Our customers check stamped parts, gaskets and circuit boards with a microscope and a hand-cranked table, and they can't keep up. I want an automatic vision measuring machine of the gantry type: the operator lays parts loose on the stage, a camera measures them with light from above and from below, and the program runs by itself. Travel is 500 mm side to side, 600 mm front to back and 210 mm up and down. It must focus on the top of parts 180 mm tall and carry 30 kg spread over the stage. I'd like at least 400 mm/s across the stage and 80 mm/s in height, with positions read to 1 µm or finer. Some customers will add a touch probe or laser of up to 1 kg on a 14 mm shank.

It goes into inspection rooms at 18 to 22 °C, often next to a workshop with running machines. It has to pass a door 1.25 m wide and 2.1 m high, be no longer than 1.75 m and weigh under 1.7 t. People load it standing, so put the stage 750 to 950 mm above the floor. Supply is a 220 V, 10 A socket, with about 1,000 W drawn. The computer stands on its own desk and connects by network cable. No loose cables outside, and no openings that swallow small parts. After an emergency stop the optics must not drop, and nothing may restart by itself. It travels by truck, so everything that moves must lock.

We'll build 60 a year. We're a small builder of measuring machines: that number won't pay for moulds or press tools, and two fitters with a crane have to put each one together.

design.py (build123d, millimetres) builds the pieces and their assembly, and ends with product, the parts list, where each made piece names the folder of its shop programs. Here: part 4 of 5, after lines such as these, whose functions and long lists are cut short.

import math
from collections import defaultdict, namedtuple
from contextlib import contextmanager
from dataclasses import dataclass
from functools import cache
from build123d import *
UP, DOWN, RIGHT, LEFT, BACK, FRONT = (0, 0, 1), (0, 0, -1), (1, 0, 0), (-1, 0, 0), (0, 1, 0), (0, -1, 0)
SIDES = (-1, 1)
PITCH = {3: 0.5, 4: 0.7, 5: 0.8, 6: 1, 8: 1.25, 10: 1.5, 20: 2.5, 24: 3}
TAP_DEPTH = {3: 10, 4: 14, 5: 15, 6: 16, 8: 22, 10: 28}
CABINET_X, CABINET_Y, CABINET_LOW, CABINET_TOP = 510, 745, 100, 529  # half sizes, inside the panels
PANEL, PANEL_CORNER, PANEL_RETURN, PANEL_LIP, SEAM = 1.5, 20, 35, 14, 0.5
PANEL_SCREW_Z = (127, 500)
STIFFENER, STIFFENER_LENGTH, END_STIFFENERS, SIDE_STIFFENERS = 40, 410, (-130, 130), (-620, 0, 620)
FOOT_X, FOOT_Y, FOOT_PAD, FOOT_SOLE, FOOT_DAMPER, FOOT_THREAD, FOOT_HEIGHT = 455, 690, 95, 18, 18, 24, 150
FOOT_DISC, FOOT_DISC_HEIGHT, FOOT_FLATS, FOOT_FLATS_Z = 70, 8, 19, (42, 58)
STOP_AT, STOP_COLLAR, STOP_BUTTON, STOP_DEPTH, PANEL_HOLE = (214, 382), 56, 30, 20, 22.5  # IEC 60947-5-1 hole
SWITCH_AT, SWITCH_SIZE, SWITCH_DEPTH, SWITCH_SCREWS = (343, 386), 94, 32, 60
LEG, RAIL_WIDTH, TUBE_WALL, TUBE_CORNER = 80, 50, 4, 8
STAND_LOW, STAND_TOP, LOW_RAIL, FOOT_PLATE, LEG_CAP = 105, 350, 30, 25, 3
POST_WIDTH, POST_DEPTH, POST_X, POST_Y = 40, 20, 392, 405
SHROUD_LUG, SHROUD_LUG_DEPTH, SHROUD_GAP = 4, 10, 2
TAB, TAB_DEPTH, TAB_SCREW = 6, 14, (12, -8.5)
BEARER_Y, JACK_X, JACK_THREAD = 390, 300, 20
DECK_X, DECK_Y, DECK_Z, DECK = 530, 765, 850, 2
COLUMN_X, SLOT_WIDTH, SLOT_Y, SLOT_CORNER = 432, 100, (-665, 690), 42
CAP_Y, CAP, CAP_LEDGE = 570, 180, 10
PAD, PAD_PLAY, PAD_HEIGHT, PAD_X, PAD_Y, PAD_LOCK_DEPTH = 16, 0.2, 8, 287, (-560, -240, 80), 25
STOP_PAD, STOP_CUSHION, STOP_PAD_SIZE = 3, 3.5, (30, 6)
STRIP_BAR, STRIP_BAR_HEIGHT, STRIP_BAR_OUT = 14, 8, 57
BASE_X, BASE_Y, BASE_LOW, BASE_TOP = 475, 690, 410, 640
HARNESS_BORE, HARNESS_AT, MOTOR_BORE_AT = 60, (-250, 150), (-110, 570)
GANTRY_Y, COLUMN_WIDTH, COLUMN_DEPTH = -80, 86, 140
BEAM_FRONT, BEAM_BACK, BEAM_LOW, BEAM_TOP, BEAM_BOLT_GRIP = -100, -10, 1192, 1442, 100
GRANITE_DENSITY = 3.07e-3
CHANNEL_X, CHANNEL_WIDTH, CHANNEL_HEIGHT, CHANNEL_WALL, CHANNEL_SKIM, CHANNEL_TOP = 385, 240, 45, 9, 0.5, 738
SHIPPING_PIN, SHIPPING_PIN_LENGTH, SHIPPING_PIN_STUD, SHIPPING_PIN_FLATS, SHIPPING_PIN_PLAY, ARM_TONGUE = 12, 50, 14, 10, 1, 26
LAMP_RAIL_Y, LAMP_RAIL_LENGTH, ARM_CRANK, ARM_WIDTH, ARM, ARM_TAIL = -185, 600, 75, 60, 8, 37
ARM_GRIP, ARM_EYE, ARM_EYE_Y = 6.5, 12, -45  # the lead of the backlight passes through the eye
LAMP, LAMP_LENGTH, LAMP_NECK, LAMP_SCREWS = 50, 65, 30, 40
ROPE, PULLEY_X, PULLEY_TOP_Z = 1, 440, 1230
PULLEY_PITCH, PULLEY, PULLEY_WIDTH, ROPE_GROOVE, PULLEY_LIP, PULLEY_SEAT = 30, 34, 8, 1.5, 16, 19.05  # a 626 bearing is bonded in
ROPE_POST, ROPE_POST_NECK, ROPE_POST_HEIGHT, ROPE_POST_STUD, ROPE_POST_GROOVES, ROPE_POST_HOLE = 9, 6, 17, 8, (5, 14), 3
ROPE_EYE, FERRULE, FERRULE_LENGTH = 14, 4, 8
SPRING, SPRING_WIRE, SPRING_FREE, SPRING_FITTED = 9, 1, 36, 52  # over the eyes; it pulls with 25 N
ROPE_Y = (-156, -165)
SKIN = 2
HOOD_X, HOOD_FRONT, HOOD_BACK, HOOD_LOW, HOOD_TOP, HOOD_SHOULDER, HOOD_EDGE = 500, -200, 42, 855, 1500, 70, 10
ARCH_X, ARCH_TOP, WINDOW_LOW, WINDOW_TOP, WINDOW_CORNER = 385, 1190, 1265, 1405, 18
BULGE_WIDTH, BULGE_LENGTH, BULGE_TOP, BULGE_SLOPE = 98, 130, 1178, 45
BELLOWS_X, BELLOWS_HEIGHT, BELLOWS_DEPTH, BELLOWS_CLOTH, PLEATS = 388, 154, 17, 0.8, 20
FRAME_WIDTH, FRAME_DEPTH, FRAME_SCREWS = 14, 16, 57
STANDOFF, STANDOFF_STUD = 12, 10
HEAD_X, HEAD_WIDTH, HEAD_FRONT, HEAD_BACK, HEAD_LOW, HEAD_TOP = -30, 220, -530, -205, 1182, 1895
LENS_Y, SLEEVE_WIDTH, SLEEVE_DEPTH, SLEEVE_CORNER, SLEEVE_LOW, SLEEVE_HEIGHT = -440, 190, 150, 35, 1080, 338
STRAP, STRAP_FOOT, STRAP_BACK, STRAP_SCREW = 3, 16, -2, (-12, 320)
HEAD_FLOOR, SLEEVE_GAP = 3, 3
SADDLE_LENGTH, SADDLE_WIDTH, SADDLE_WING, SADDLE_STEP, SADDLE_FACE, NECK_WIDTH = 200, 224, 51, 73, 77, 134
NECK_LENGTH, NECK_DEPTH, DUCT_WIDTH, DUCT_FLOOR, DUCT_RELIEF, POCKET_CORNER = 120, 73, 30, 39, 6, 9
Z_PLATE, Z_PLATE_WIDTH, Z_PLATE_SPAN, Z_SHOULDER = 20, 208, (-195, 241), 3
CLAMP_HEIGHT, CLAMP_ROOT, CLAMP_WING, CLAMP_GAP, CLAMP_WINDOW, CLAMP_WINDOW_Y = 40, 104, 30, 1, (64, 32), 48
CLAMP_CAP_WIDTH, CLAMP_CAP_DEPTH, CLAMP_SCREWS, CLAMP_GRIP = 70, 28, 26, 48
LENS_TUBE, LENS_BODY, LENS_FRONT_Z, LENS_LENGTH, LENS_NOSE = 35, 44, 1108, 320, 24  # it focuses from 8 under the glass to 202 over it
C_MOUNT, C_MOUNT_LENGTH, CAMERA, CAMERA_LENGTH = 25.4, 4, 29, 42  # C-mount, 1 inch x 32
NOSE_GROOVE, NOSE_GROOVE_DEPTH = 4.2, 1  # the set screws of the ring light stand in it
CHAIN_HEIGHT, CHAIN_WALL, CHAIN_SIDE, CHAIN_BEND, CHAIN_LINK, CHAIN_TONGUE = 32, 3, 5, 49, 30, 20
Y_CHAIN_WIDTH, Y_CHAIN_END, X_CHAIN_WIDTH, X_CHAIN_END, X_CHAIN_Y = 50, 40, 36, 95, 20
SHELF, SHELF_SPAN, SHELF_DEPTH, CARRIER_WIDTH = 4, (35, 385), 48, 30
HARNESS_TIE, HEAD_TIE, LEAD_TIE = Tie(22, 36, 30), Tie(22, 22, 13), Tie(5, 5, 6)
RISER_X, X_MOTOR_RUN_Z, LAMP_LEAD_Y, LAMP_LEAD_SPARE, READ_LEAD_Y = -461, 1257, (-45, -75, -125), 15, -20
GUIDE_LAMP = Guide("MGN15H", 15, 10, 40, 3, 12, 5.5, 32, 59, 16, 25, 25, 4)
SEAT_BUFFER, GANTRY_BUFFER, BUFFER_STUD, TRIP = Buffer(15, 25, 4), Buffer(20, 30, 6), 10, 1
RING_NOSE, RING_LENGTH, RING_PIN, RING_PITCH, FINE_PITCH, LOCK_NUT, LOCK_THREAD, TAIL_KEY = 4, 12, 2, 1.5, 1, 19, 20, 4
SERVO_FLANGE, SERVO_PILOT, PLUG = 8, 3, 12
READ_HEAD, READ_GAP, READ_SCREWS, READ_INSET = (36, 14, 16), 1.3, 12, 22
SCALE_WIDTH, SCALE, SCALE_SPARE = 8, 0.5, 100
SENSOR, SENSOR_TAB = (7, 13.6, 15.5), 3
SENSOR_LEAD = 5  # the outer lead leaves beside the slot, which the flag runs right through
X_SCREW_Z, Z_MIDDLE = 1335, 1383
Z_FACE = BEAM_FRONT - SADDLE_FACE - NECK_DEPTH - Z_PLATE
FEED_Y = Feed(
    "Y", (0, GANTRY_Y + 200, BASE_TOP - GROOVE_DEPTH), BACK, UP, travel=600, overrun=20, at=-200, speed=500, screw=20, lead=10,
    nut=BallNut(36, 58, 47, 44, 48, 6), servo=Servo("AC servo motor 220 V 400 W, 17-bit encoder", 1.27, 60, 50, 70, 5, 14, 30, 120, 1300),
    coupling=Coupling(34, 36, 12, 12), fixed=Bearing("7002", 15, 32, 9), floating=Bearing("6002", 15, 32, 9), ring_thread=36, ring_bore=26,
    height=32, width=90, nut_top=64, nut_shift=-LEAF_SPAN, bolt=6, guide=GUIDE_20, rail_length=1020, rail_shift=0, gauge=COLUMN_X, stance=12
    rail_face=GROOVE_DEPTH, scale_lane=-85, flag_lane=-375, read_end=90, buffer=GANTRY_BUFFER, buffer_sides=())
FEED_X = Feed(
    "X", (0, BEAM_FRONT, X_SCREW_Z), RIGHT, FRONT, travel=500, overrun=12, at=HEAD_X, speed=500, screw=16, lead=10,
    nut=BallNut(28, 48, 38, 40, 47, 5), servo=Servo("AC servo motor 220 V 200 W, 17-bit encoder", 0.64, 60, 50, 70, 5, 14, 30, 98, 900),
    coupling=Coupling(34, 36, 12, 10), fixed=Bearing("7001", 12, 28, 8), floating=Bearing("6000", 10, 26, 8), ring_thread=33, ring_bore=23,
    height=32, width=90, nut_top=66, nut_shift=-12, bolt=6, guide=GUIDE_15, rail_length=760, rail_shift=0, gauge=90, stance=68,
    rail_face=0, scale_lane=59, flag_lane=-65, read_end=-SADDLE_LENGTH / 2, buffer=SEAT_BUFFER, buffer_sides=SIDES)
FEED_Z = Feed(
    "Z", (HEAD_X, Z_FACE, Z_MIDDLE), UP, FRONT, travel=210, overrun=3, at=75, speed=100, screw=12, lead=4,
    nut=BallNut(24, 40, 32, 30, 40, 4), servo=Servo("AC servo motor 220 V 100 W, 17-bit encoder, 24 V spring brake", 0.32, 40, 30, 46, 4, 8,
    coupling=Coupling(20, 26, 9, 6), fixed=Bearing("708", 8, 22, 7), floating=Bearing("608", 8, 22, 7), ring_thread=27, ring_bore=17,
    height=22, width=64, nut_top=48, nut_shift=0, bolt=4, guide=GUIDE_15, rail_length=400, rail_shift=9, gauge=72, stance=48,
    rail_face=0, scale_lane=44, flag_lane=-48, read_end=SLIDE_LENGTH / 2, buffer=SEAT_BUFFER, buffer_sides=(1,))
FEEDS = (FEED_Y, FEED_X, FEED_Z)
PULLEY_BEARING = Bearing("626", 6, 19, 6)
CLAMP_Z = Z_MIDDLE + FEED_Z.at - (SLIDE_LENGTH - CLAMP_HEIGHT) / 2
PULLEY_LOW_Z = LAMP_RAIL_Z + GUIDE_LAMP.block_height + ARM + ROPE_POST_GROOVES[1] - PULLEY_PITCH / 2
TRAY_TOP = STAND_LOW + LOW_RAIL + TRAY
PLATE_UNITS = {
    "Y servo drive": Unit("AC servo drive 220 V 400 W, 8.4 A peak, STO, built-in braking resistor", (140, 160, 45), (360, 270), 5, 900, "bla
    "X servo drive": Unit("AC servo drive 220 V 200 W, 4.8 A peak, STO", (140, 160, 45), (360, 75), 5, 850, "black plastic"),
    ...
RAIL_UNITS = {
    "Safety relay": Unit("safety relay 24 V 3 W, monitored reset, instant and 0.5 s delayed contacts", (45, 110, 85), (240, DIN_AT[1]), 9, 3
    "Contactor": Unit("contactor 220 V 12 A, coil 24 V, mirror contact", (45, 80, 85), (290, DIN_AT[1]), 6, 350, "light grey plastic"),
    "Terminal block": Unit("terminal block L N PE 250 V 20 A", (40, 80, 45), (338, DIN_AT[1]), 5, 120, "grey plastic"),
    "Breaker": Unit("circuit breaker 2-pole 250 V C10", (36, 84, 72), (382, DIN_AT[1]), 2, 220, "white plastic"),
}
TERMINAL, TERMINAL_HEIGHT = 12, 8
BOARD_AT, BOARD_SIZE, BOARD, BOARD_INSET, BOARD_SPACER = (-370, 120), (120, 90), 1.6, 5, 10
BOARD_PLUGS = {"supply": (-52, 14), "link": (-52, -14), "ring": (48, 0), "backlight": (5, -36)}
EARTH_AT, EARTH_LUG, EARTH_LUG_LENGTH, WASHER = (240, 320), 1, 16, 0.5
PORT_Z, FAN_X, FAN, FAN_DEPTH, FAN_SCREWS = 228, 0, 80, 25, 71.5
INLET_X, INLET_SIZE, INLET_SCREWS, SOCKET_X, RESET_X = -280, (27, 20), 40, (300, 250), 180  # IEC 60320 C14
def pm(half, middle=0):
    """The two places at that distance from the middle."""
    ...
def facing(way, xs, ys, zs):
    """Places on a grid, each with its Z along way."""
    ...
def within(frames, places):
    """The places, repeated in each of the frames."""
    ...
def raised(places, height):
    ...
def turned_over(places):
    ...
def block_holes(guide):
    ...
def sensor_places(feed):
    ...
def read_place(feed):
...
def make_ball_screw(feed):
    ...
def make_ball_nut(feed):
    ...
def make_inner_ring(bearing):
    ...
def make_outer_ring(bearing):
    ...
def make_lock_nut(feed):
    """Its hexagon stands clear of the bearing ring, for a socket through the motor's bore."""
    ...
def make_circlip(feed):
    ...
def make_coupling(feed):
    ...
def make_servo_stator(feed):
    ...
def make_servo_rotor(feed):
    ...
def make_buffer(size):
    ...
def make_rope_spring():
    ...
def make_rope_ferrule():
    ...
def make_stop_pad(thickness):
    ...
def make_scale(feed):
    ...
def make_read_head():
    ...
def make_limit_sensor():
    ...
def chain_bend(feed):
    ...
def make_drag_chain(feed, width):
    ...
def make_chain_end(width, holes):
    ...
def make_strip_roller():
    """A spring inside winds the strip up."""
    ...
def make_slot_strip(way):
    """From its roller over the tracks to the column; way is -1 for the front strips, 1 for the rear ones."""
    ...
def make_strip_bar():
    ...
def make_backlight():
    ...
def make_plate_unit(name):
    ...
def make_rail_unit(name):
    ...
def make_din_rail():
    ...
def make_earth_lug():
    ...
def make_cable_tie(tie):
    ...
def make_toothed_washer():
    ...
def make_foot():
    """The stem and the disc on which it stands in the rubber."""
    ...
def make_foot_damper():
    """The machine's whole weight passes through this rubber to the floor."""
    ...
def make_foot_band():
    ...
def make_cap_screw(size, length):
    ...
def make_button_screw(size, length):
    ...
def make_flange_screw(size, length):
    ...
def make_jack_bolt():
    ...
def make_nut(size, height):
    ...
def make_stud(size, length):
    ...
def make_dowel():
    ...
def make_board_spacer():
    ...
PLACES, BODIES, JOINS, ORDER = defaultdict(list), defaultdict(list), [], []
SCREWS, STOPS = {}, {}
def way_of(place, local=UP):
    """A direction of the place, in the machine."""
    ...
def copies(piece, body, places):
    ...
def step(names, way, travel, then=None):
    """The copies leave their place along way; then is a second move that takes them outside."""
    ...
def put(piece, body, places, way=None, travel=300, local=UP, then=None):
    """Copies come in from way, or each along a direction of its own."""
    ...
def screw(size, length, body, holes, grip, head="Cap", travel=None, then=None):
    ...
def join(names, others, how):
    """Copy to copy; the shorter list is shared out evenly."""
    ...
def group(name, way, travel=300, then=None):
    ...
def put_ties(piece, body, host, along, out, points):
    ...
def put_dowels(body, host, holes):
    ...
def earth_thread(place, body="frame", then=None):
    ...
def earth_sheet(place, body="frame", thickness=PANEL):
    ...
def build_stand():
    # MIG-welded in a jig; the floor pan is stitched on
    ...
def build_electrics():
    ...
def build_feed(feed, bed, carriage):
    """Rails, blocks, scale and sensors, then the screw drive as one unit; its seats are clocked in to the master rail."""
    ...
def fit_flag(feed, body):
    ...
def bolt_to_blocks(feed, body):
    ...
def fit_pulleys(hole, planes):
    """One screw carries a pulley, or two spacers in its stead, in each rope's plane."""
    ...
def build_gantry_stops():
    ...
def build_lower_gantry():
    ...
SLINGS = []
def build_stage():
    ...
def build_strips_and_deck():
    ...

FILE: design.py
def build_bridge():
    put("Granite beam", "gantry", FEED_X.place, UP)
    screw(10, 120, "gantry", within(COLUMNS, COLUMN_HEAD_HOLES), BEAM_BOLT_GRIP)
    put_ties("Harness tie", "gantry", "Granite column-1", UP, BACK, [(RISER_X, BEAM_BACK, z) for z in (900, 1120)])
    put_ties("Harness tie", "gantry", "Granite beam-1", RIGHT, BACK,
             [(x, BEAM_BACK, X_CHAIN.position.Z) for x in (-340, -160, 10)] + [(x, BEAM_BACK, X_MOTOR_RUN_Z) for x in (-300, 10, 320)])
    build_feed(FEED_X, "gantry", "saddle")
    with group("saddle", FRONT):
        saddle = put("Saddle", "saddle", FEED_X.carriage)
        fit_flag(FEED_X, "saddle")
        put_dowels("saddle", saddle, within(NECK, NECK_DOWELS))
        put("Rope post", "saddle", within(FEED_X.carriage, SADDLE_ROPE_POSTS))
    bolt_to_blocks(FEED_X, "saddle")
    put("Rope ferrule", "saddle", within(SADDLE_EYES, [Pos(ROPE_EYE, 0, 0)]))  # crimped with the backlight centred under the lens
    put("Long standoff", "gantry", HOOD_FRONT_HOLES + TRAY_FRONT_HOLES)
    put("Short standoff", "gantry", HOOD_REAR_HOLES + TOP_PULLEY_HOLES)
    put("Bellows standoff", "gantry", BELLOWS_HOLES)
    for hole, planes in zip(raised(TOP_PULLEY_HOLES, SHORT_STANDOFF), ((True,), (False, True))):
        fit_pulleys(hole, planes)
    with group("chain shelf", BACK):
        put("Chain shelf", "gantry", CHAIN_SHELF)
        put("X chain end", "gantry", X_CHAIN)
        screw(4, 8, "gantry", within(X_CHAIN, X_LINK_HOLES), CHAIN_WALL, "Button")
    screw(6, 12, "gantry", SHELF_HOLES, SHELF, "Button")
    with group("chain carrier", UP):
        put("Chain carrier", "saddle", CARRIER)
        put("X chain driver", "saddle", X_CHAIN_MOVING)
        screw(4, 8, "saddle", within(X_CHAIN_MOVING, X_DRIVER_HOLES), CHAIN_WALL, "Button")
    screw(4, 10, "saddle", within(CARRIER, CARRIER_HOLES), SHELF, "Button")
    put("X drag chain", "gantry", X_CHAIN, BACK)
    for side, piece in zip(SIDES, ("Left bellows", "Right bellows")):
        fixed, moving = side * (BELLOWS_X + FRAME_WIDTH / 2), HEAD_X + side * (NECK_LENGTH + FRAME_WIDTH) / 2
        frames = [name for body, x in (("gantry", fixed), ("saddle", moving)) for name in copies("Bellows frame", body, FEED_X.place * Pos(x, 0, SADDLE_FACE))]
        bellows = copies(piece, "gantry", FEED_X.place * Pos(min(fixed, moving) + FRAME_WIDTH / 2, 0, SADDLE_FACE + FRAME_DEPTH - BELLOWS_DEPTH))
        step(frames + bellows, FRONT, 100)
        join(bellows, frames, "glue")
        SLINGS.append([*bellows, "gantry", "saddle"])
    screw(6, 20, "gantry", raised(BELLOWS_HOLES, SADDLE_FACE), 10, travel=40)
    screw(6, 20, "saddle", within(FEED_X.carriage, SADDLE_FRAME_HOLES), 10, travel=40)
    with group("beam tray", FRONT, 900):  # TIG-welded
        tray = put("Beam tray", "gantry", Pos(0, 0, ARCH_TOP))
        for side in SIDES:
            join(put("Column liner", "gantry", Pos(side * (ARCH_X - SEAM + SKIN / 2), 0, HOOD_LOW), (side, 0, 0)), tray, "weld")
    screw(6, 12, "gantry", raised(TRAY_FRONT_HOLES, LONG_STANDOFF) + TRAY_UNDER_HOLES, SKIN, "Button")
    earth_sheet(TRAY_EARTH, "gantry", SKIN)


def build_head():
    put_dowels("saddle", put("Head spacer", "saddle", NECK), within(NECK, NECK_TOP_DOWELS))
    plate = put("Z plate", "saddle", FEED_Z.place)
    screw(8, 100, "saddle", within(NECK, NECK_HOLES), NECK_DEPTH + 11)
    put_dowels("saddle", plate, within(TOP_LUGS, LUG_PIN_HOLE))
    put_ties("Head tie", "saddle", "Z plate-1", UP, BACK, [(HEAD_X, Z_FACE + Z_PLATE, z) for z in (1490, 1590)])
    build_feed(FEED_Z, "saddle", "slide")
    with group("slide", FRONT):
        put("Z slide", "slide", FEED_Z.carriage)
        fit_flag(FEED_Z, "slide")
    bolt_to_blocks(FEED_Z, "slide")
    ring_light = Pos(HEAD_X, LENS_Y, LENS_FRONT_Z + LENS_NOSE)
    with group("optics", FRONT):
        put_dowels("slide", put("Lens clamp", "slide", LENS_CLAMP), within(LENS_CLAMP, CLAMP_DOWELS))
        put("Zoom lens", "slide", Pos(HEAD_X, LENS_Y, LENS_FRONT_Z), FRONT)
        put("Clamp cap", "slide", LENS_CLAMP, FRONT)
        screw(5, 30, "slide", within(LENS_CLAMP, CLAMP_CAP_HOLES), 20)
        put("Camera", "slide", Pos(HEAD_X, LENS_Y, LENS_FRONT_Z + LENS_LENGTH))
        put("Ring light", "slide", ring_light, DOWN)
        put("Set screw M4x8", "slide", raised(within(ring_light, RING_LIGHT_HOLES), -NOSE_GROOVE_DEPTH) + within(LENS_CLAMP, PROBE_HOLES), travel=50)
        put("Optics sleeve", "slide", SLEEVE, DOWN, 400)
        screw(4, 8, "slide", within(LENS_CLAMP, SLEEVE_HOLES), SKIN, "Button")
    screw(6, 60, "slide", within(LENS_CLAMP, CLAMP_ROOT_HOLES), CLAMP_GRIP, travel=130)
    with group("sleeve front", FRONT):
        front = put("Sleeve front", "slide", SLEEVE)
        join(put("Sleeve strap", "slide", [SLEEVE * Pos(x, 0, 0) for x in pm((SLEEVE_WIDTH - STRAP) / 2 - SKIN)], BACK), front, "weld")
    screw(3, 8, "slide", within(SLEEVE, STRAP_HOLES), SKIN, "Button")


def build_covers():
    with group("hood", UP, 900):  # TIG-welded and dressed
        band = put("Hood band", "gantry", HOOD)
        for piece, way, face, turn in (("Hood front", FRONT, HOOD_FRONT, Pos()), ("Hood rear", BACK, HOOD_BACK, HALF_TURN)):
            side = HOOD * Pos(0, face, 0) * turn
            edge = put("Hood edge", "gantry", side * Pos(0, HOOD_EDGE, 0), way)
            plate = put(piece, "gantry", HOOD, way)
            join(edge, band + plate, "weld")
            bulges = within(side, [Pos(x, 0, 0) for x in pm(ARCH_X + BULGE_WIDTH / 2)])
            walls = put("Bulge wall", "gantry", bulges, way)
            join(walls, plate, "weld")
            join(put("Bulge lid", "gantry", within(bulges, [BULGE_ROOF.location])), walls, "weld")
        earth_sheet(HOOD_EARTH, "gantry", SKIN)
    screw(6, 12, "gantry", raised(HOOD_FRONT_HOLES, LONG_STANDOFF) + raised(HOOD_REAR_HOLES, SHORT_STANDOFF), SKIN, "Button")
    with group("head cover", UP, 700):  # TIG-welded and dressed
        cover = put("Head cover", "saddle", HEAD)
        join(put("Nose lug", "saddle", NOSE, DOWN) + put("Cover lug", "saddle", TOP_LUGS + LOW_LUGS, BACK), cover, "weld")
        join(put("Head roof", "saddle", HEAD, travel=400), cover, "weld")
        earth_thread(HEAD_EARTH, "saddle", then=(-50, -150, -HEAD_HEIGHT))
    put("Head floor", "saddle", FLOOR, DOWN, 150)
    screw(5, 12, "saddle", FLOOR_HOLES, HEAD_FLOOR, "Button")
    screw(4, 10, "saddle", within(LOW_LUGS, LUG_SCREW_HOLE), HEAD_FLOOR, "Button")
    screw(3, 8, "saddle", turned_over([NOSE]), HEAD_FLOOR, "Button")
    join(put("Stage glass", "frame", Pos(0, 0, DECK_Z), travel=50), [f"Glass pad-{k + 1}" for k in range(2 * len(PAD_Y))], "rests")
    join(put("Access cap", "frame", DECK_UNDER * Pos(0, CAP_Y, 0)), ["Cap ledge-1"], "rests")


def build_shroud():
    """With its two screws out, a panel drops off the lugs under the deck and lays the Y rails and scale open."""
    for k, wall in enumerate(END_WALLS + SIDE_WALLS):
        with group(f"shroud {k + 1}", DOWN, SHROUD_LUG, then=Vector(way_of(wall, FRONT)) * 300):
            put("Shroud end" if k < 2 else "Shroud side", "frame", raised([wall], SHROUD_TOP))
            earth_sheet(wall * SHROUD_EARTH)
        screw(5, 8, "frame", within(TABS[2 * k:2 * k + 2], TAB_HOLE), PANEL, "Button")


@contextmanager
def cabinet_panel(piece, wall, stiffeners):
    with group(f"{piece.lower()} {len(PLACES[piece]) + 1}", way_of(wall, FRONT)):
        panel = put(piece, "frame", wall)
        join(put("Panel stiffener", "frame", within(wall, [Pos(x, 0, STAND_LOW) for x in stiffeners]), local=BACK), panel, "weld")
        yield


def build_cabinet():
    front, rear = END_WALLS
    stop, switch = front * on_panel(*STOP_AT), front * on_panel(*SWITCH_AT)
    fan, inlet, reset, *sockets = within(rear, [on_panel(x, PORT_Z) for x in (FAN_X, INLET_X, RESET_X, *SOCKET_X)])
    with cabinet_panel("Front panel", front, END_STIFFENERS):
        earth_sheet(PANEL_EARTHS[0])
        step(copies("Stop collar", "frame", stop) + copies("Stop button", "frame", stop), FRONT, 60)
        put("Panel nut", "frame", raised(turned_over([stop]), PANEL))
        put("Mains switch", "frame", switch)
        screw(4, 10, "frame", within(switch, SWITCH_HOLES), PANEL, "Button")
    with cabinet_panel("Rear panel", rear, END_STIFFENERS):
        earth_sheet(PANEL_EARTHS[1])
        put("Network socket", "frame", sockets)
        put("Reset button", "frame", reset)
        put("Panel nut", "frame", raised(turned_over([*sockets, reset]), PANEL))
        put("Fan", "frame", fan, FRONT)
        screw(4, 10, "frame", within(fan, FAN_HOLES), PANEL, "Button")
        put("Mains inlet", "frame", inlet, FRONT)
        screw(3, 8, "frame", within(inlet, INLET_HOLES), PANEL, "Button")
    for wall in SIDE_WALLS:
        with cabinet_panel("Side panel", wall, SIDE_STIFFENERS):
            earth_sheet(wall * SIDE_EARTH)
    screw(6, 10, "frame", within(POSTS, facing(FRONT, 0, -POST_DEPTH / 2, PANEL_SCREW_Z)), PANEL, "Button")


build_stand()
build_electrics()
build_feed(FEED_Y, "frame", "gantry")
build_gantry_stops()
build_lower_gantry()
build_stage()
build_strips_and_deck()
build_bridge()
build_head()
build_covers()
build_cabinet()
build_shroud()


# ---------------------------------------------------------------- cable ways

LANE = 7
LOOM_Z, DUCT_Z = 255, 380  # under the upper rails of the stand, and under the granite


def on(body, *points):
    return [(body, Vector(point)) for point in points]


def cable(d, corners, finish="black rubber", radii=()):
    """A cable along straight runs, bent at three diameters or more; radii gives wider bends by the corner's number."""
    ways = [(b - a).normalized() for (_, a), (_, b) in zip(corners, corners[1:])]
    through = [(*corners[0], ways[0])]
    for k, ((body, corner), before, after) in enumerate(zip(corners[1:], ways, ways[1:]), 1):
        lead = (radii[k] if k in radii else 3 * d + 1) * math.tan(math.radians(before.get_angle(after)) / 2)
        through += [(body, corner - before * lead, before), (body, corner + after * lead, after)] if lead > 0.1 else [(body, corner, after)]
    through.append((*corners[-1], ways[-1]))
    return {"d": d, "finish": finish, "through": [[body, [round(v, 2) for v in point], [round(v, 4) for v in way]] for body, point, way in through]}


def harness_middle():
    """The middle of the harness, corner by corner, from the cabinet to the top of the Z plate."""
    (x, y), low, high = HARNESS_AT, Y_CHAIN.position.Z, Y_CHAIN_MOVING.position.Z
    y_turn = Y_CHAIN.position.Y + chain_bend(FEED_Y) + CHAIN_BEND
    x_turn = X_CHAIN_END + chain_bend(FEED_X) + CHAIN_BEND
    shelf, carrier, over, duct = X_CHAIN.position.Z, X_CHAIN_MOVING.position.Z, HOOD_TOP - 16, X_SCREW_Z + DUCT_FLOOR + 12
    return (on("frame", (x, y, DUCT_Z), (x, y, low), (x, y_turn, low), (x, y_turn, high))
            + on("gantry", (x, -50, high), (x - 68, -50, high), (x - 68, X_CHAIN_Y, high), (RISER_X, X_CHAIN_Y, high), (RISER_X, X_CHAIN_Y, shelf),
                 (x_turn, X_CHAIN_Y, shelf), (x_turn, X_CHAIN_Y, carrier))
            + on("saddle", (HEAD_X, X_CHAIN_Y, carrier), (HEAD_X, X_CHAIN_Y, over), (HEAD_X, -183, over), (HEAD_X, -183, duct),
                 (HEAD_X, -237, duct), (HEAD_X, -237, 1645)))


AT_LOWER_BEAM, AT_RISER, OVER_BEAM, AT_HEAD = 5, 9, 14, 17  # corners of the harness at which cables leave it
CHAIN_CORNERS = (2, 3, 9, 10)


def lane(sideways, upward, count):
    """One cable's place in the harness, over so many corners."""
    middle, shift, corners = harness_middle(), Vector(sideways, -upward, 0) * LANE, []
    ways = [(b - a).normalized() for (_, a), (_, b) in zip(middle, middle[1:])]
    for (body, point), before, after in zip(middle[:count], [ways[0], *ways], [*ways, ways[-1]]):
        inward = shift.dot(after)
        corners.append((body, point + shift - before * inward))
        shift -= (after + before) * inward
    return corners


def plug(name, k):
    unit = {**PLATE_UNITS, **RAIL_UNITS}[name]
    return Vector(unit.at[0], unit.at[1] + unit_plugs(unit)[k], TRAY_TOP + unit.size[2] + TERMINAL_HEIGHT)


def board_plug(name):
    return Vector(*BOARD_AT, TRAY_TOP + BOARD_SPACER + BOARD) + Vector(BOARD_PLUGS[name])


def at_height(point, z):
    return Vector(point.X, point.Y, z)


def over_plate(start, end):
    return on("frame", start, at_height(start, LOOM_Z), at_height(end, LOOM_Z), end)


def patch(d, start, end):
    """From plug to plug over the electrical plate."""
    return cable(d, over_plate(start, end))


def from_panel(start, end):
    """From the back of a part in an end panel, under the bearer, to a plug."""
    side = math.copysign(1, start.Y)
    return on("frame", start, (start.X, side * 620, start.Z), *[(start.X, side * y, LOOM_Z) for y in (520, BEARER_Y)], at_height(end, LOOM_Z), end)


def earth_lead(place):
    """The crimp of an earth lug, and a point clear of it."""
    return [(place * Pos(x, 0, WASHER + 2)).position for x in (EARTH_LUG_LENGTH, 3 * EARTH_LUG_LENGTH)]


def from_shroud(start, end):
    """Over the cabinet panel, down beside the granite and along under it to a plug."""
    wall = min(END_WALLS + SIDE_WALLS, key=lambda one: (one.position - start).length)
    inside = start + Vector(way_of(wall, BACK)) * (POST_DEPTH + LANE - TAB_SCREW[1])
    return on("frame", start, inside, at_height(inside, DUCT_Z), at_height(end, DUCT_Z), end)


def from_deck(start, end):
    """Behind the sweep of the lower beam, and down the bore beside the Y motor."""
    over = Vector(start.X, MOTOR_BORE_AT[1] + 18, start.Z)
    return on("frame", start, over, at_height(over, DUCT_Z), at_height(end, DUCT_Z), end)


def earth_wires(inlet):
    terminals = (plug("Earth block", k) for k in range(PLATE_UNITS["Earth block"].plugs))
    ways = [*[(place, over_plate) for place in (STAND_EARTH, PLATE_EARTH, *within(SIDE_WALLS, [SIDE_EARTH]))], (DECK_EARTH, from_deck),
            *[(place, from_panel) for place in PANEL_EARTHS], *[(wall * SHROUD_EARTH, from_shroud) for wall in END_WALLS + SIDE_WALLS]]
    wires = [cable(3, on("frame", earth_lead(place)[0]) + way(earth_lead(place)[1], next(terminals))) for place, way in ways]
    for place, body, lane_place, corner in ((HOOD_EARTH, "gantry", (2, 1), AT_RISER), (TRAY_EARTH, "gantry", (1.5, 0.5), AT_RISER), (HEAD_EARTH, "saddle", (-0.5, 0.5), AT_HEAD)):
        crimp, clear = earth_lead(place)
        wires.append(harness(3, next(terminals), lane_place, corner, lambda p: on(body, at_height(p, clear.Z), clear, crimp)))
    wires += [patch(3, next(terminals), plug("Terminal block", 4)), cable(3, from_panel(inlet, next(terminals)))]
    return [{**wire, "finish": "green plastic"} for wire in wires]


def harness(d, start, place, count, onward):
    """From a plug in the cabinet along a lane of the harness; onward gives the rest from the corner where it leaves."""
    corners = lane(*place, count)
    lead_in = start if isinstance(start, list) else on("frame", start, at_height(start, DUCT_Z))
    radii = {len(lead_in) + k: abs(corners[k][1].Z - corners[k + (1 if k in CHAIN_CORNERS[::2] else -1)][1].Z) / 2 - 0.5 for k in CHAIN_CORNERS if k < count}
    return cable(d, lead_in + corners[:-1] + onward(corners[-1][1]), radii=radii)


def motor_plug(feed, k):
    return (feed.place * feed.on_axis(feed.reach + feed.seat_length) * Pos(servo_plugs(feed.servo)[k], feed.servo.flange / 2 + PLUG, 0)).position


def read_head_plug(feed):
    return (feed.carriage * read_place(feed) * Pos(READ_HEAD[0] / 2 - READ_INSET, 0, READ_GAP + READ_HEAD[2] / 2)).position


def sensor_plug(feed, end, outer):
    return (feed.place * sensor_places(feed)[end] * (Pos(SENSOR[0] / 2, -SIDES[end] * SENSOR_LEAD, 10) if outer else Pos(-SENSOR[0] / 2, 0, 3))).position


def up_the_motor_bore(d, start, shift, *points):
    x, y = MOTOR_BORE_AT[0], MOTOR_BORE_AT[1] + shift
    return cable(d, on("frame", start, at_height(start, DUCT_Z), (x, y, DUCT_Z), (x, y, Vector(points[0]).Z), *points))


def to_x_motor(k):
    end, low, over = motor_plug(FEED_X, k), pm(LANE, X_MOTOR_RUN_Z)[k], BEAM_TOP + 22
    x = COLUMN_X + 8 + 2 * LANE * k
    return lambda p: on("gantry", at_height(p, low), (x, p.Y, low), (x, p.Y, over), at_height(end, over), end)


def to_x_sensors(p):
    end = sensor_plug(FEED_X, 0, True)
    return on("gantry", at_height(p, BEAM_TOP + 18), (p.X, end.Y, BEAM_TOP + 18), (p.X, end.Y, end.Z + 22), (-370, end.Y, end.Z + 22), (-345, end.Y, end.Z), end)


def to_y_read_head(p):
    """Along the top of the lower beam, and round its rear flange."""
    end, lying, behind = read_head_plug(FEED_Y), CHANNEL_TOP + LEAD_TIE.middle, GANTRY_Y + CHANNEL_WIDTH / 2 + 12
    return on("gantry", (p.X, READ_LEAD_Y, p.Z), (p.X + 80, READ_LEAD_Y, lying), (end.X, READ_LEAD_Y, lying), (end.X, behind, lying), (end.X, behind, end.Z), end)

def to_backlight(p):
    """Tied at mid travel, the lead rolls in a loop on the lower beam; then it goes through the arm's eye and along under it."""
    (feeding, fixed, moving), (x, y, z), lying = LAMP_LEAD_Y, LAMP_ARM.position, CHANNEL_TOP + LEAD_TIE.middle
    bend = (ARM_CRANK + x - FEED_X.travel / 2 - LAMP_LEAD_SPARE + moving - fixed) / 2
    over, under, lamp_z = z + ARM + LEAD_TIE.middle, z - LEAD_TIE.middle, z - LAMP_LENGTH / 2
    return (on("gantry", (p.X, feeding, p.Z), (p.X + 80, feeding, lying), (ARM_CRANK + 40, feeding, lying), (ARM_CRANK + 40, fixed, lying), (bend, fixed, lying))
            + on("lamp", (bend, moving, over), (x, moving, over), (x, y + ARM_EYE_Y, over), (x, y + ARM_EYE_Y - 1, under),
                 (x, LENS_Y + 40, under), (x, LENS_Y, lamp_z), (HEAD_X + LAMP / 2, LENS_Y, lamp_z)))


def to_x_read_head(p):
    end, x = read_head_plug(FEED_X), HEAD_X - SADDLE_LENGTH / 2 - 15
    return on("saddle", (p.X, -160, p.Z), (x, -160, p.Z), (x, -160, end.Z), (x, end.Y, end.Z), end)


def to_z_motor(k):
    end = motor_plug(FEED_Z, k)
    return lambda p: on("saddle", at_height(p, end.Z), (end.X - 35, p.Y, end.Z), (end.X - 35, end.Y, end.Z), end)


def over_z_plate(body, end, z):
    """A free arch that follows the slide."""
    return lambda p: on("saddle", at_height(p, z), at_height(end, z)) + on(body, at_height(end, max(end.Z + 20, CLAMP_Z + 40)), end)


def rope_eye(body, place):
    """From the ferrule round the post and back."""
    back = -(ROPE_POST_NECK + ROPE) / 2
    return on(body, *[(place * Pos(x, y, 0)).position for x, y in ((ROPE_EYE, 0), (back, 5.5), (back, -5.5), (ROPE_EYE, 0))])


def ropes():
    """Each crosses the lower beam and comes back, so that the lamp goes the saddle's way; the spring in one keeps both taut."""
    reach, top, (under, over) = PULLEY_X + PULLEY_PITCH / 2, PULLEY_TOP_Z + PULLEY_PITCH / 2, pm(PULLEY_PITCH / 2, PULLEY_LOW_Z)
    return [cable(ROPE, rope_eye("saddle", start)
                  + on("gantry", (side * reach, y, top), (side * reach, y, under), (-side * reach, y, under), (-side * reach, y, over))
                  + rope_eye("lamp", end), "stainless steel", dict.fromkeys(range(4, 8), PULLEY_PITCH / 2 - 0.1))
            for side, y, start, end in zip(SIDES, ROPE_Y, SADDLE_EYES, LAMP_EYES)]


def wiring():
    control, camera_z = "Motion controller", LENS_FRONT_Z + LENS_LENGTH + CAMERA_LENGTH + PLUG
    inlet, fan = Vector(-INLET_X, CABINET_Y + PANEL - 30, PORT_Z), Vector(-FAN_X, CABINET_Y - FAN_DEPTH, PORT_Z)
    reset, *sockets = [Vector(-x, CABINET_Y + PANEL - 28, PORT_Z) for x in (RESET_X, *SOCKET_X)]
    stop = Vector(STOP_AT[0], 40 - CABINET_Y - PANEL, STOP_AT[1])
    switch = [Vector(x, 15 - CABINET_Y - PANEL, SWITCH_AT[1]) for x in pm(5, SWITCH_AT[0])]
    y_plugs, y_sensor = [motor_plug(FEED_Y, k) for k in range(2)], sensor_plug(FEED_Y, 1, True)
    network = on("frame", sockets[1], (sockets[1].X, BEARER_Y - 75, PORT_Z), (sockets[1].X, BEARER_Y - 75, DUCT_Z))
    return [
        # mains
        cable(7, from_panel(inlet, plug("Breaker", 1))),
        cable(7, from_panel(switch[1], plug("Breaker", 0))),
        cable(7, from_panel(switch[0], plug("Mains filter", 1))),
        patch(7, plug("Mains filter", 0), plug("Terminal block", 3)),
        *earth_wires(inlet + (LANE, 0, 0)),
        patch(6, plug("Terminal block", 2), plug("Contactor", 1)),
        patch(6, plug("Terminal block", 1), plug("Supply 24 V", 0)),
        patch(6, plug("Terminal block", 0), plug("Supply 12 V", 0)),
        *[patch(6, plug("Contactor", 2 + k), plug(f"{feed.name} servo drive", 0)) for k, feed in enumerate(FEEDS)],
        # stop circuit, low voltage and commands
        cable(4, from_panel(stop, plug("Safety relay", 0))),
        patch(4, plug("Supply 24 V", 1), plug("Safety relay", 1)),
        patch(4, plug("Safety relay", 2), plug("Contactor", 0)),
        patch(4, plug("Safety relay", 3), plug("Contactor", 5)),
        *[patch(5, plug("Safety relay", 4 + k), plug(f"{feed.name} servo drive", 4)) for k, feed in enumerate(FEEDS)],
        patch(4, plug("Safety relay", 7), plug(control, 13)),
        cable(4, from_panel(reset, plug("Safety relay", 8))),
        patch(4, plug("Supply 24 V", 2), plug(control, 0)),
        cable(3, from_panel(fan, plug("Supply 24 V", 3))),
        patch(4, plug("Supply 12 V", 1), board_plug("supply")),
        patch(4, plug(control, 1), board_plug("link")),
        cable(6, from_panel(sockets[0], plug(control, 2))),
        *[patch(5, plug(control, 3 + k), plug(f"{feed.name} servo drive", 1)) for k, feed in enumerate(FEEDS)],
        # on the base
        up_the_motor_bore(6, plug("Y servo drive", 2), y_plugs[0].Y - MOTOR_BORE_AT[1], y_plugs[0]),
        up_the_motor_bore(5, plug("Y servo drive", 3), 5, (MOTOR_BORE_AT[0], y_plugs[1].Y, y_plugs[1].Z), y_plugs[1]),
        up_the_motor_bore(3, plug(control, 12), 20, (MOTOR_BORE_AT[0], BASE_Y - 5, y_sensor.Z + 8), (y_sensor.X, BASE_Y - 5, y_sensor.Z), y_sensor),
        *[cable(3, on(bed, sensor_plug(feed, 0, False), sensor_plug(feed, 1, False))) for feed, bed in zip(FEEDS, ("frame", "gantry", "saddle"))],
        # on the gantry
        harness(4, plug(control, 6), (-2, 1), AT_LOWER_BEAM, to_y_read_head),
        harness(3, board_plug("backlight"), (2, -1), AT_LOWER_BEAM, to_backlight),
        harness(6, plug("X servo drive", 2), (2, 0), AT_RISER, to_x_motor(0)),
        harness(5, plug("X servo drive", 3), (-2, 0), AT_RISER, to_x_motor(1)),
        harness(3, plug(control, 7), (-2, -1), AT_RISER, to_x_sensors),
        # on the saddle
        harness(4, plug(control, 8), (-1, 1), OVER_BEAM, to_x_read_head),
        harness(6, plug("Z servo drive", 2), (1, 0), AT_HEAD, to_z_motor(0)),
        harness(5, plug("Z servo drive", 3), (-1, 0), AT_HEAD, to_z_motor(1)),
        harness(3, plug(control, 9), (1, 1), AT_HEAD, over_z_plate("saddle", sensor_plug(FEED_Z, 1, True), 1765)),
        # on the slide
        harness(4, plug(control, 10), (-1, -1), AT_HEAD, over_z_plate("slide", read_head_plug(FEED_Z), 1826)),
        harness(6, network, (0, 0), AT_HEAD, over_z_plate("slide", Vector(HEAD_X - 7, LENS_Y, camera_z), 1840)),
        harness(4, plug("Supply 12 V", 2), (0, 1), AT_HEAD, over_z_plate("slide", Vector(HEAD_X + 7, LENS_Y, camera_z), 1833)),
        harness(4, plug(control, 11), (0, -1), AT_HEAD, over_z_plate("slide", Vector(HEAD_X, LENS_Y + CLAMP_WINDOW_Y, LENS_FRONT_Z + 165), 1826)),
        harness(7, board_plug("ring"), (1, -1), AT_HEAD, over_z_plate("slide", Vector(HEAD_X + 24, LENS_Y + CLAMP_WINDOW_Y, LENS_FRONT_Z + LENS_NOSE - 12), 1826)),
    ]


# ---------------------------------------------------------------- list of pieces

LIGHT, DARK, SLEEVE_GREY = "#c6c6c4 paint", "#525252 paint", "#2b2b2b paint"
S235, DC01, ALU, ALU_SHEET, TURNING_STEEL = "mild steel S235", "steel DC01", "aluminium 6061-T6", "aluminium 5052-H32", "free-cutting steel 11SMnPb30"


def made(material, finish, *names):
    return {name: {"folder": name.lower().replace(" ", "_"), "material": material, "finish": finish} for name in names}


def bought(what, material, finish, *names, **more):
    return {name: {"bought": what, "material": material, "finish": finish, **more} for name in names}


def thread(d, start, end, male, pitch=None):
    return {"male": male, "d": d, "pitch": pitch or PITCH[d], "from": list(start), "to": list(end)}


def tapped(size, places, depth=None):
    return [thread(size, place.position, (place * Pos(0, 0, -(depth or TAP_DEPTH[size]))).position, False) for place in places]


def axial_thread(d, span, male, pitch=None):
    return [thread(d, (0, 0, span[0]), (0, 0, span[1]), male, pitch)]


def granite(name, what, part, inserts):
    return bought(f"{what}, grade 00 granite, lapped to size, with bonded stainless inserts and bushes", "granite", "#2c2e30 stone", name,
                  grams=round(part.volume * GRANITE_DENSITY, -2), threads=[one for size, places in inserts for one in tapped(size, places)])


def guide_pieces(name, guide, length):
    what = f"linear guide {guide.name}, grade H, rail {length} long"
    return {**bought(what, "bearing steel 100Cr6", "steel", f"{name} rail"),
            **bought(what, "bearing steel 100Cr6", "steel", f"{name} block", threads=tapped(guide.bolt, block_holes(guide), guide.tap))}


def bearing_pieces(bearing, what):
    return bought(what, "bearing steel 100Cr6", "steel", f"Bearing {bearing.name} inner", f"Bearing {bearing.name} outer")


def buffer_piece(name, size):
    what = f"polyurethane buffer {size.outside} x {size.length}, 90 Shore A, with M{size.thread} stud"
    return bought(what, "TPU", "black rubber", name, threads=axial_thread(size.thread, (0, -BUFFER_STUD), True))


def feed_pieces(feed):
    name, fixed, servo = feed.name, feed.fixed, feed.servo
    pieces = {
        **made(ALU, "aluminium", f"{name} motor seat", f"{name} end seat", f"{name} nut seat"),
        **made(TURNING_STEEL, "blackened steel", f"{name} bearing ring"),
        **guide_pieces(name, feed.guide, feed.rail_length),
        **bearing_pieces(fixed, f"angular contact ball bearing {fixed.name}, {fixed.bore} x {fixed.outside} x {fixed.width}"),
        **bearing_pieces(feed.floating, f"BEARING {feed.floating.name}"),
        **bought(f"ground ball screw {feed.screw} x {feed.lead}, C3, with preloaded nut and wipers", "bearing steel 100Cr6", "steel", f"{name} ball screw", f"{name} ball nut"),
        **bought(f"self-locking bearing nut M{fixed.bore}x1", "steel C45", "blackened steel", f"{name} lock nut", threads=axial_thread(fixed.bore, (0, LOCK_NUT), False, FINE_PITCH)),
        **bought(f"circlip DIN 471 for shaft {feed.floating.bore}", "spring steel", "blackened steel", f"{name} circlip", flexible=True),
        **bought(f"diaphragm coupling with clamp hubs, bores {feed.coupling.bore} and {servo.shaft}", ALU, "aluminium", f"{name} coupling"),
        **bought(servo.name, ALU, "black paint", f"{name} motor stator", grams=0.7 * servo.grams),
        **bought(servo.name, "steel C45", "steel", f"{name} motor rotor", grams=0.3 * servo.grams),
        **bought(f"self-adhesive encoder tape, 20 um pitch, {feed.travel + SCALE_SPARE} long", "stainless steel 304", "brass", f"{name} scale"),
    }
    start = feed.reach + feed.bearings_end
    pieces[f"{name} ball screw"]["threads"] = [thread(fixed.bore, (start - 1, 0, 0), (start + LOCK_THREAD, 0, 0), True, FINE_PITCH)]
    pieces[f"{name} motor seat"]["threads"] = [thread(feed.ring_thread, (feed.bearings_end + RING_LENGTH, 0, 0), (feed.bearings_end + 3, 0, 0), False, RING_PITCH)]
    pieces[f"{name} bearing ring"]["threads"] = axial_thread(feed.ring_thread, (RING_NOSE, RING_LENGTH), True, RING_PITCH)
    return pieces


def list_of_pieces():
    strip, bellows = "roll-up way cover 112 wide, coated fabric on steel slats, with spring roller and end bar", "pleated way bellows 154 high, coated fabric, with end frames"
    foot, stop = "anti-vibration levelling foot M24, rubber pad 95, 5 kN", "emergency stop switch 22 mm, 2 NC contacts, 24 V 3 A, with guard collar"
    pieces = {
        **made(S235, DARK, "Leg", "Foot plate", "Leg cap", "Lower long rail", "Upper long rail", "Lower cross rail", "Upper cross rail",
               "Bearer", "Jack boss", "Post", "Post cap", "Shroud tab"),
        **made(DC01, DARK, "Floor pan", "Front panel", "Rear panel", "Side panel", "Panel stiffener", "Access cap"),
        **made(DC01, LIGHT, "Shroud side", "Shroud end", "Deck", "Cap ledge"),
        **made(S235, LIGHT, "Deck rib", "Deck bar", "Deck lug", "Shroud lug", "Lower beam", "Beam floor"),
        **made(S235, "blackened steel", "Column plate", "Connecting block", "Jack pad", "Stop block"),
        **made(S235, "#c8202c paint", "Shipping lock"),
        **made(DC01, "zinc steel", "Roller bracket", "Strip bracket", "Limit flag", "Read head bracket"),
        **made(S235, "zinc steel", "Electrical plate", "Chain shelf", "Chain carrier",
               "Stage post", "Stage blade", "Left stage bar", "Right stage bar", "Stage cross bar"),
        **made("spring steel", "blackened steel", "Drive leaf"),
        **made(TURNING_STEEL, "zinc steel", "Pulley spacer", "Rope post", "Long standoff", "Short standoff", "Bellows standoff", "Shipping pin"),
        **made(ALU, "aluminium", "Glass stop", "Strip track", "Track bearer", "Leaf block", "Read head block", "Rope pulley",
               "Saddle", "Head spacer", "Z plate", "Z slide", "Lens clamp", "Clamp cap"),
        **made(ALU, "#c8202c anodised aluminium", "Lamp arm"),
        **made("acetal (POM)", "white plastic", "Glass pad"),
        **made(ALU_SHEET, LIGHT, "Hood front", "Hood rear", "Hood band", "Bulge wall", "Bulge lid", "Beam tray", "Column liner",
               "Head cover", "Head roof", "Cover lug", "Nose lug", "Head floor"),
        **made("aluminium 6063-T6", LIGHT, "Hood edge"),
        **made(ALU_SHEET, SLEEVE_GREY, "Optics sleeve", "Sleeve front", "Sleeve strap"),
        **made("FR4", "green plastic", "Light board"),
        **granite("Granite base", "surface plate 1380 x 950 x 230", make_granite_base(), BASE_INSERTS),
        **granite("Granite column", "column 502 x 140 x 86", make_granite_column(), COLUMN_INSERTS),
        **granite("Granite beam", "straight beam 950 x 250 x 90", make_granite_beam(), BEAM_INSERTS),
        **bought("float glass 815 x 600 x 12, edges ground", "glass", "#7fa89c clear glass", "Stage glass"),
        **{name: piece for feed in FEEDS for name, piece in feed_pieces(feed).items()},
        **guide_pieces("Lamp", GUIDE_LAMP, LAMP_RAIL_LENGTH),
        **bearing_pieces(PULLEY_BEARING, "BEARING 626"),
        **buffer_piece("Buffer", SEAT_BUFFER),
        **buffer_piece("Gantry buffer", GANTRY_BUFFER),
        **bought(f"extension spring {SPRING_WIRE} x {SPRING} x {SPRING_FREE} with eyes, 1.3 N/mm", "spring steel", "zinc steel", "Rope spring"),
        **bought("crimp ferrule for 1 mm wire rope", "copper", "tin", "Rope ferrule"),
        **bought("self-adhesive nylon pad 30 x 6 x 3", "PA6", "white plastic", "Stop pad"),
        **bought("self-adhesive rubber pad 30 x 6 x 3.5", "rubber NBR", "black rubber", "Stop cushion"),
        **bought("optical linear encoder read head 5 V, 0.1 um", "zinc", "black paint", "Read head", grams=20, threads=tapped(3, READ_HEAD_HOLES)),
        **bought("slot photoelectric sensor 24 V", "PBT-GF30", "black plastic", "Limit sensor", grams=3),
        **bought("drag chain, inside 40 x 26, R49, with end links and strain relief", "PA6-GF30", "black plastic", "Y drag chain", "Y chain end"),
        **bought("drag chain, inside 26 x 26, R49, with end links and strain relief", "PA6-GF30", "black plastic", "X drag chain", "X chain end", "X chain driver"),
        **bought(strip, "fabric", "#161616 fabric", "Front slot strip", "Rear slot strip"),
        **bought(strip, ALU, "aluminium", "Strip roller", grams=150, threads=tapped(5, ROLLER_HOLES)),
        **bought(strip, ALU, "black paint", "Strip bar", threads=tapped(4, STRIP_BAR_HOLES, STRIP_BAR_HEIGHT)),
        **bought(bellows, "fabric", "#101010 fabric", "Left bellows", "Right bellows"),
        **bought(bellows, ALU, "black paint", "Bellows frame"),
        **bought("motor zoom lens 0.7 to 4.5x, 12 V 2 W, working distance 86, C-mount", ALU, "black paint", "Zoom lens", grams=850,
                 threads=axial_thread(C_MOUNT, (LENS_LENGTH, LENS_LENGTH + C_MOUNT_LENGTH), True, C_MOUNT / 32)),
        **bought("colour camera 2 MP, gigabit, 12 V 3 W, C-mount", ALU, "dark grey paint", "Camera", grams=90,
                 threads=axial_thread(C_MOUNT, (0, C_MOUNT_LENGTH + 2), False, C_MOUNT / 32)),
        **bought("LED ring light, 5 rings, 8 sectors, 12 V 10 W", ALU, "black paint", "Ring light", grams=380, threads=tapped(4, RING_LIGHT_HOLES, 8)),
        **bought("collimated LED backlight, 8 strings, 12 V 3 W", ALU, "black paint", "Backlight", grams=200, threads=tapped(3, LAMP_HOLES)),
        **{name: {"bought": unit.bought, "finish": unit.finish, "grams": unit.grams} for name, unit in {**PLATE_UNITS, **RAIL_UNITS}.items()},
        **bought("DIN rail TH35 x 7.5", "galvanised steel DX51D", "zinc steel", "DIN rail"),
        **bought(stop, "PA6", "#e8b400 plastic", "Stop collar", threads=axial_thread(22, (0, -14), True, FINE_PITCH)),
        **bought(stop, "PA6", "#d8200e plastic", "Stop button"),
        **bought("mains switch 2-pole 250 V 16 A in a lidded housing", "PC V0", "#7a7a7a plastic", "Mains switch", grams=160, threads=tapped(4, SWITCH_HOLES)),
        **bought("mains inlet IEC C14 250 V 10 A", "PA6-GF30 V0", "black plastic", "Mains inlet", threads=tapped(3, INLET_HOLES, 6)),
        **bought("RJ45 panel socket M22", "PA6", "black plastic", "Network socket", threads=axial_thread(22, (0, -28), True, FINE_PITCH)),
        **bought("reset push button 22 mm, 1 NO contact, 24 V 3 A", "PA6", "blue plastic", "Reset button", threads=axial_thread(22, (0, -14), True, FINE_PITCH)),
        **bought("panel nut M22x1", "PA6-GF30", "black plastic", "Panel nut", threads=axial_thread(22, (0, 5), False, FINE_PITCH)),
        **bought("fan 80 x 25, 24 V 2 W", "PBT-GF30", "black plastic", "Fan", grams=85, threads=tapped(4, FAN_HOLES)),
        **bought("earth ring terminal M4", "copper", "tin", "Earth lug"),
        **bought("toothed lock washer M4, DIN 6797", "spring steel", "zinc steel", "Toothed washer"),
        **bought("cable tie 200 on a bonded stand-off mount", "PA6", "black plastic", "Harness tie"),
        **bought("cable tie 140 on a bonded mount", "PA6", "black plastic", "Head tie"),
        **bought("cable tie 100 on a bonded mount", "PA6", "white plastic", "Lead tie"),
        **bought("hexagon spacer M3x10, male-female", "brass C360", "brass", "Board spacer",
                 threads=axial_thread(3, (0, -6), True) + axial_thread(3, (BOARD_SPACER, BOARD_SPACER - 7), False)),
        **bought(foot, "steel C45", "chrome", "Foot", threads=axial_thread(FOOT_THREAD, (FOOT_FLATS_Z[1], FOOT_HEIGHT), True)),
        **bought(foot, "steel DC01", "chrome", "Foot band"),
        **bought(foot, "rubber NBR", "black rubber", "Foot damper"),
        **bought("set screw M4x8 with brass tip", "bolt steel 23MnB4", "blackened steel", "Locking screw", threads=axial_thread(4, (0, -8), True)),
        **bought("flanged button screw M6x14, ISO 7380-2", "bolt steel 23MnB4", "blackened steel", "Flange screw M6x14", threads=axial_thread(6, (0, -14), True)),
        **{name: {"bought": what, "finish": "blackened steel"} for name, what in SCREWS.items()},
        **{name: {"bought": what} for name, what in {
            "Jack bolt": "ISO4017 M20x50", "Thin nut M24": "ISO4035 M24", "Thin nut M20": "ISO4035 M20", "Nut M4": "ISO4032 M4",
            "Dowel": "ISO2338 6x20", "Stage stud": "ROD M10x40", "Set screw M4x8": "ISO4026 M4x8", "Set screw M8x40": "ISO4026 M8x40"}.items()},
    }
    planned = {
        "Rope post": axial_thread(6, (0, -ROPE_POST_STUD), True),
        "Shipping pin": axial_thread(8, (0, -SHIPPING_PIN_STUD), True),
        "Stop block": tapped(8, STOP_LOCK_HOLE),
        **{f"{kind} standoff": axial_thread(6, (0, -STANDOFF_STUD), True) for kind in ("Long", "Short", "Bellows")},
        "Lamp arm": tapped(6, ARM_ROPE_POSTS, ARM),
        "Saddle": tapped(6, SADDLE_ROPE_POSTS),
    }
    for name, threads in planned.items():
        pieces[name]["threads"] = threads
    return pieces


def thrust(feed):
    """Newtons at the nut from the motor's rated torque, at 90% efficiency."""
    return round(2 * math.pi * 0.9 * feed.servo.torque / (feed.lead / 1000), -1)


LINKS = list(zip(FEEDS, ("frame", "gantry", "saddle"), ("gantry", "saddle", "slide")))


def placed(piece, part):
    return [place * part for place in PLACES[piece]]


if __name__ == "__main__":
    assembly = Compound(children=[
        *placed("Leg", make_leg()),  # Leg
        *placed("Foot plate", make_foot_plate()),  # Foot plate
        *placed("Leg cap", make_leg_cap()),  # Leg cap
        *placed("Lower long rail", make_lower_long_rail()),  # Lower long rail
        *placed("Lower cross rail", make_cross_rail(LOW_RAIL)),  # Lower cross rail
        *placed("Upper long rail", make_upper_long_rail()),  # Upper long rail
        *placed("Upper cross rail", make_cross_rail(LEG)),  # Upper cross rail
        *placed("Bearer", make_bearer()),  # Bearer
        *placed("Jack boss", make_jack_boss()),  # Jack boss
        *placed("Floor pan", make_floor_pan()),  # Floor pan
        *placed("Post", make_post()),  # Post
        *placed("Post cap", make_post_cap()),  # Post cap
        *placed("Shroud tab", make_shroud_tab()),  # Shroud tab
        *placed("Foot", make_foot()),  # Foot
        *placed("Foot damper", make_foot_damper()),  # Foot damper
        *placed("Foot band", make_foot_band()),  # Foot band
        *placed("Thin nut M24", make_nut(24, 12)),  # Thin nut M24
        *placed("Thin nut M20", make_nut(20, 10)),  # Thin nut M20
        *placed("Jack bolt", make_jack_bolt()),  # Jack bolt
        *placed("Jack pad", make_jack_pad()),  # Jack pad
        *placed("Granite base", make_granite_base()),  # Granite base
        *placed("Electrical plate", make_electrical_plate()),  # Electrical plate
        *placed("DIN rail", make_din_rail()),  # DIN rail
        *placed("Button screw M4x8", make_button_screw(4, 8)),  # Button screw M4x8
        *placed("Safety relay", make_rail_unit("Safety relay")),  # Safety relay
        *placed("Contactor", make_rail_unit("Contactor")),  # Contactor
        *placed("Terminal block", make_rail_unit("Terminal block")),  # Terminal block
        *placed("Breaker", make_rail_unit("Breaker")),  # Breaker
        *placed("Y servo drive", make_plate_unit("Y servo drive")),  # Y servo drive
        *placed("X servo drive", make_plate_unit("X servo drive")),  # X servo drive
        *placed("Z servo drive", make_plate_unit("Z servo drive")),  # Z servo drive
        *placed("Motion controller", make_plate_unit("Motion controller")),  # Motion controller
        *placed("Supply 24 V", make_plate_unit("Supply 24 V")),  # Supply 24 V
        *placed("Supply 12 V", make_plate_unit("Supply 12 V")),  # Supply 12 V
        *placed("Mains filter", make_plate_unit("Mains filter")),  # Mains filter
        *placed("Earth block", make_plate_unit("Earth block")),  # Earth block
        *placed("Board spacer", make_board_spacer()),  # Board spacer
        *placed("Light board", make_light_board()),  # Light board
        *placed("Button screw M3x8", make_button_screw(3, 8)),  # Button screw M3x8
        *placed("Toothed washer", make_toothed_washer()),  # Toothed washer
        *placed("Earth lug", make_earth_lug()),  # Earth lug
        *placed("Button screw M4x10", make_button_screw(4, 10)),  # Button screw M4x10
        *placed("Y rail", make_guide_rail(FEED_Y.guide, FEED_Y.rail_length)),  # Y rail
        *placed("Cap screw M5x20", make_cap_screw(5, 20)),  # Cap screw M5x20
        *placed("Y block", make_guide_block(FEED_Y.guide)),  # Y block
        *placed("Y scale", make_scale(FEED_Y)),  # Y scale
        *placed("Limit sensor", make_limit_sensor()),  # Limit sensor
        *placed("Y motor seat", make_motor_seat(FEED_Y)),  # Y motor seat
        *placed("Bearing 7002 inner", make_inner_ring(FEED_Y.fixed)),  # Bearing 7002 inner
        *placed("Bearing 7002 outer", make_outer_ring(FEED_Y.fixed)),  # Bearing 7002 outer
        *placed("Y bearing ring", make_bearing_ring(FEED_Y)),  # Y bearing ring
        *placed("Y ball screw", make_ball_screw(FEED_Y)),  # Y ball screw
        *placed("Y ball nut", make_ball_nut(FEED_Y)),  # Y ball nut
        *placed("Y nut seat", make_nut_seat(FEED_Y)),  # Y nut seat
        *placed("Cap screw M6x20", make_cap_screw(6, 20)),  # Cap screw M6x20
        *placed("Bearing 6002 inner", make_inner_ring(FEED_Y.floating)),  # Bearing 6002 inner
        *placed("Bearing 6002 outer", make_outer_ring(FEED_Y.floating)),  # Bearing 6002 outer
        *placed("Y circlip", make_circlip(FEED_Y)),  # Y circlip
        *placed("Y lock nut", make_lock_nut(FEED_Y)),  # Y lock nut
        *placed("Y coupling", make_coupling(FEED_Y)),  # Y coupling
        *placed("Y motor rotor", make_servo_rotor(FEED_Y)),  # Y motor rotor
        *placed("Y motor stator", make_servo_stator(FEED_Y)),  # Y motor stator
        *placed("Cap screw M5x16", make_cap_screw(5, 16)),  # Cap screw M5x16
        *placed("Y end seat", make_end_seat(FEED_Y)),  # Y end seat
        *placed("Cap screw M6x30", make_cap_screw(6, 30)),  # Cap screw M6x30
        *placed("Stop block", make_stop_block()),  # Stop block
        *placed("Cap screw M10x60", make_cap_screw(10, 60)),  # Cap screw M10x60
        *placed("Gantry buffer", make_buffer(GANTRY_BUFFER)),  # Gantry buffer
        *placed("Shipping lock", make_shipping_lock()),  # Shipping lock
        *placed("Cap screw M8x16", make_cap_screw(8, 16)),  # Cap screw M8x16
        *placed("Shipping pin", make_shipping_pin()),  # Shipping pin
        *placed("Column plate", make_column_plate()),  # Column plate
        *placed("Dowel", make_dowel()),  # Dowel
        *placed("Granite column", make_granite_column()),  # Granite column
        *placed("Cap screw M10x30", make_cap_screw(10, 30)),  # Cap screw M10x30
        *placed("Limit flag", make_limit_flag()),  # Limit flag
        *placed("Connecting block", make_connecting_block()),  # Connecting block
        *placed("Lower beam", make_lower_beam()),  # Lower beam
        *placed("Beam floor", make_beam_floor()),  # Beam floor
        *placed("Leaf block", make_leaf_block()),  # Leaf block
        *placed("Drive leaf", make_drive_leaf()),  # Drive leaf
        *placed("Cap screw M6x12", make_cap_screw(6, 12)),  # Cap screw M6x12
        *placed("Read head block", make_read_head_block()),  # Read head block
        *placed("Button screw M6x20", make_button_screw(6, 20)),  # Button screw M6x20
        *placed("Cap screw M8x65", make_cap_screw(8, 65)),  # Cap screw M8x65
        *placed("Read head", make_read_head()),  # Read head
        *placed("Read head bracket", make_read_head_bracket()),  # Read head bracket
        *placed("Lamp rail", make_guide_rail(GUIDE_LAMP, LAMP_RAIL_LENGTH)),  # Lamp rail
        *placed("Cap screw M3x12", make_cap_screw(3, 12)),  # Cap screw M3x12
        *placed("Lamp block", make_guide_block(GUIDE_LAMP)),  # Lamp block
        *placed("Lamp arm", make_lamp_arm()),  # Lamp arm
        *placed("Backlight", make_backlight()),  # Backlight
        *placed("Rope post", make_rope_post()),  # Rope post
        *placed("Lead tie", make_cable_tie(LEAD_TIE)),  # Lead tie
        *placed("Cap screw M3x10", make_cap_screw(3, 10)),  # Cap screw M3x10
        *placed("Rope spring", make_rope_spring()),  # Rope spring
        *placed("Rope ferrule", make_rope_ferrule()),  # Rope ferrule
        *placed("Pulley spacer", make_pulley_spacer()),  # Pulley spacer
        *placed("Rope pulley", make_rope_pulley()),  # Rope pulley
        *placed("Bearing 626 inner", make_inner_ring(PULLEY_BEARING)),  # Bearing 626 inner
        *placed("Bearing 626 outer", make_outer_ring(PULLEY_BEARING)),  # Bearing 626 outer
        *placed("Y chain end", make_chain_end(Y_CHAIN_WIDTH, Y_LINK_HOLES)),  # Y chain end
        *placed("Y drag chain", make_drag_chain(FEED_Y, Y_CHAIN_WIDTH)),  # Y drag chain
        *placed("Stage stud", make_stud(10, 40)),  # Stage stud
        *placed("Stage post", make_stage_post()),  # Stage post
        *placed("Stage cross bar", make_stage_cross_bar()),  # Stage cross bar
        *placed("Left stage bar", make_left_stage_bar()),  # Left stage bar
        *placed("Right stage bar", make_right_stage_bar()),  # Right stage bar
        *placed("Stage blade", make_stage_blade()),  # Stage blade
        *placed("Cap screw M10x20", make_cap_screw(10, 20)),  # Cap screw M10x20
        *placed("Set screw M8x40", make_stud(8, 40)),  # Set screw M8x40
        *placed("Locking screw", make_stud(4, 8)),  # Locking screw
        *placed("Glass pad", make_glass_pad()),  # Glass pad
        *placed("Glass stop", make_glass_stop()),  # Glass stop
        *placed("Stop pad", make_stop_pad(STOP_PAD)),  # Stop pad
        *placed("Stop cushion", make_stop_pad(STOP_CUSHION)),  # Stop cushion
        *placed("Cap screw M10x70", make_cap_screw(10, 70)),  # Cap screw M10x70
        *placed("Roller bracket", make_roller_bracket()),  # Roller bracket
        *placed("Button screw M6x12", make_button_screw(6, 12)),  # Button screw M6x12
        *placed("Strip bracket", make_strip_bracket()),  # Strip bracket
        *placed("Cap screw M5x12", make_cap_screw(5, 12)),  # Cap screw M5x12
        *placed("Track bearer", make_track_bearer()),  # Track bearer
        *placed("Strip track", make_strip_track()),  # Strip track
        *placed("Cap screw M5x30", make_cap_screw(5, 30)),  # Cap screw M5x30
        *placed("Button screw M5x12", make_button_screw(5, 12)),  # Button screw M5x12
        *placed("Strip roller", make_strip_roller()),  # Strip roller
        *placed("Strip bar", make_strip_bar()),  # Strip bar
        *placed("Front slot strip", make_slot_strip(-1)),  # Front slot strip
        *placed("Rear slot strip", make_slot_strip(1)),  # Rear slot strip
        *placed("Deck", make_deck()),  # Deck
        *placed("Deck rib", make_deck_rib()),  # Deck rib
        *placed("Deck bar", make_deck_bar()),  # Deck bar
        *placed("Cap ledge", make_cap_ledge()),  # Cap ledge
        *placed("Deck lug", make_deck_lug()),  # Deck lug
        *placed("Shroud lug", make_shroud_lug()),  # Shroud lug
        *placed("Flange screw M6x14", make_flange_screw(6, 14)),  # Flange screw M6x14

        *placed("Granite beam", make_granite_beam()),  # Granite beam
        *placed("Cap screw M10x120", make_cap_screw(10, 120)),  # Cap screw M10x120
        *placed("Harness tie", make_cable_tie(HARNESS_TIE)),  # Harness tie
        *placed("X rail", make_guide_rail(FEED_X.guide, FEED_X.rail_length)),  # X rail
        *placed("Cap screw M4x20", make_cap_screw(4, 20)),  # Cap screw M4x20
        *placed("X block", make_guide_block(FEED_X.guide)),  # X block
        *placed("X scale", make_scale(FEED_X)),  # X scale
        *placed("X motor seat", make_motor_seat(FEED_X)),  # X motor seat
        *placed("Buffer", make_buffer(SEAT_BUFFER)),  # Buffer
        *placed("Bearing 7001 inner", make_inner_ring(FEED_X.fixed)),  # Bearing 7001 inner
        *placed("Bearing 7001 outer", make_outer_ring(FEED_X.fixed)),  # Bearing 7001 outer
        *placed("X bearing ring", make_bearing_ring(FEED_X)),  # X bearing ring
        *placed("X ball screw", make_ball_screw(FEED_X)),  # X ball screw
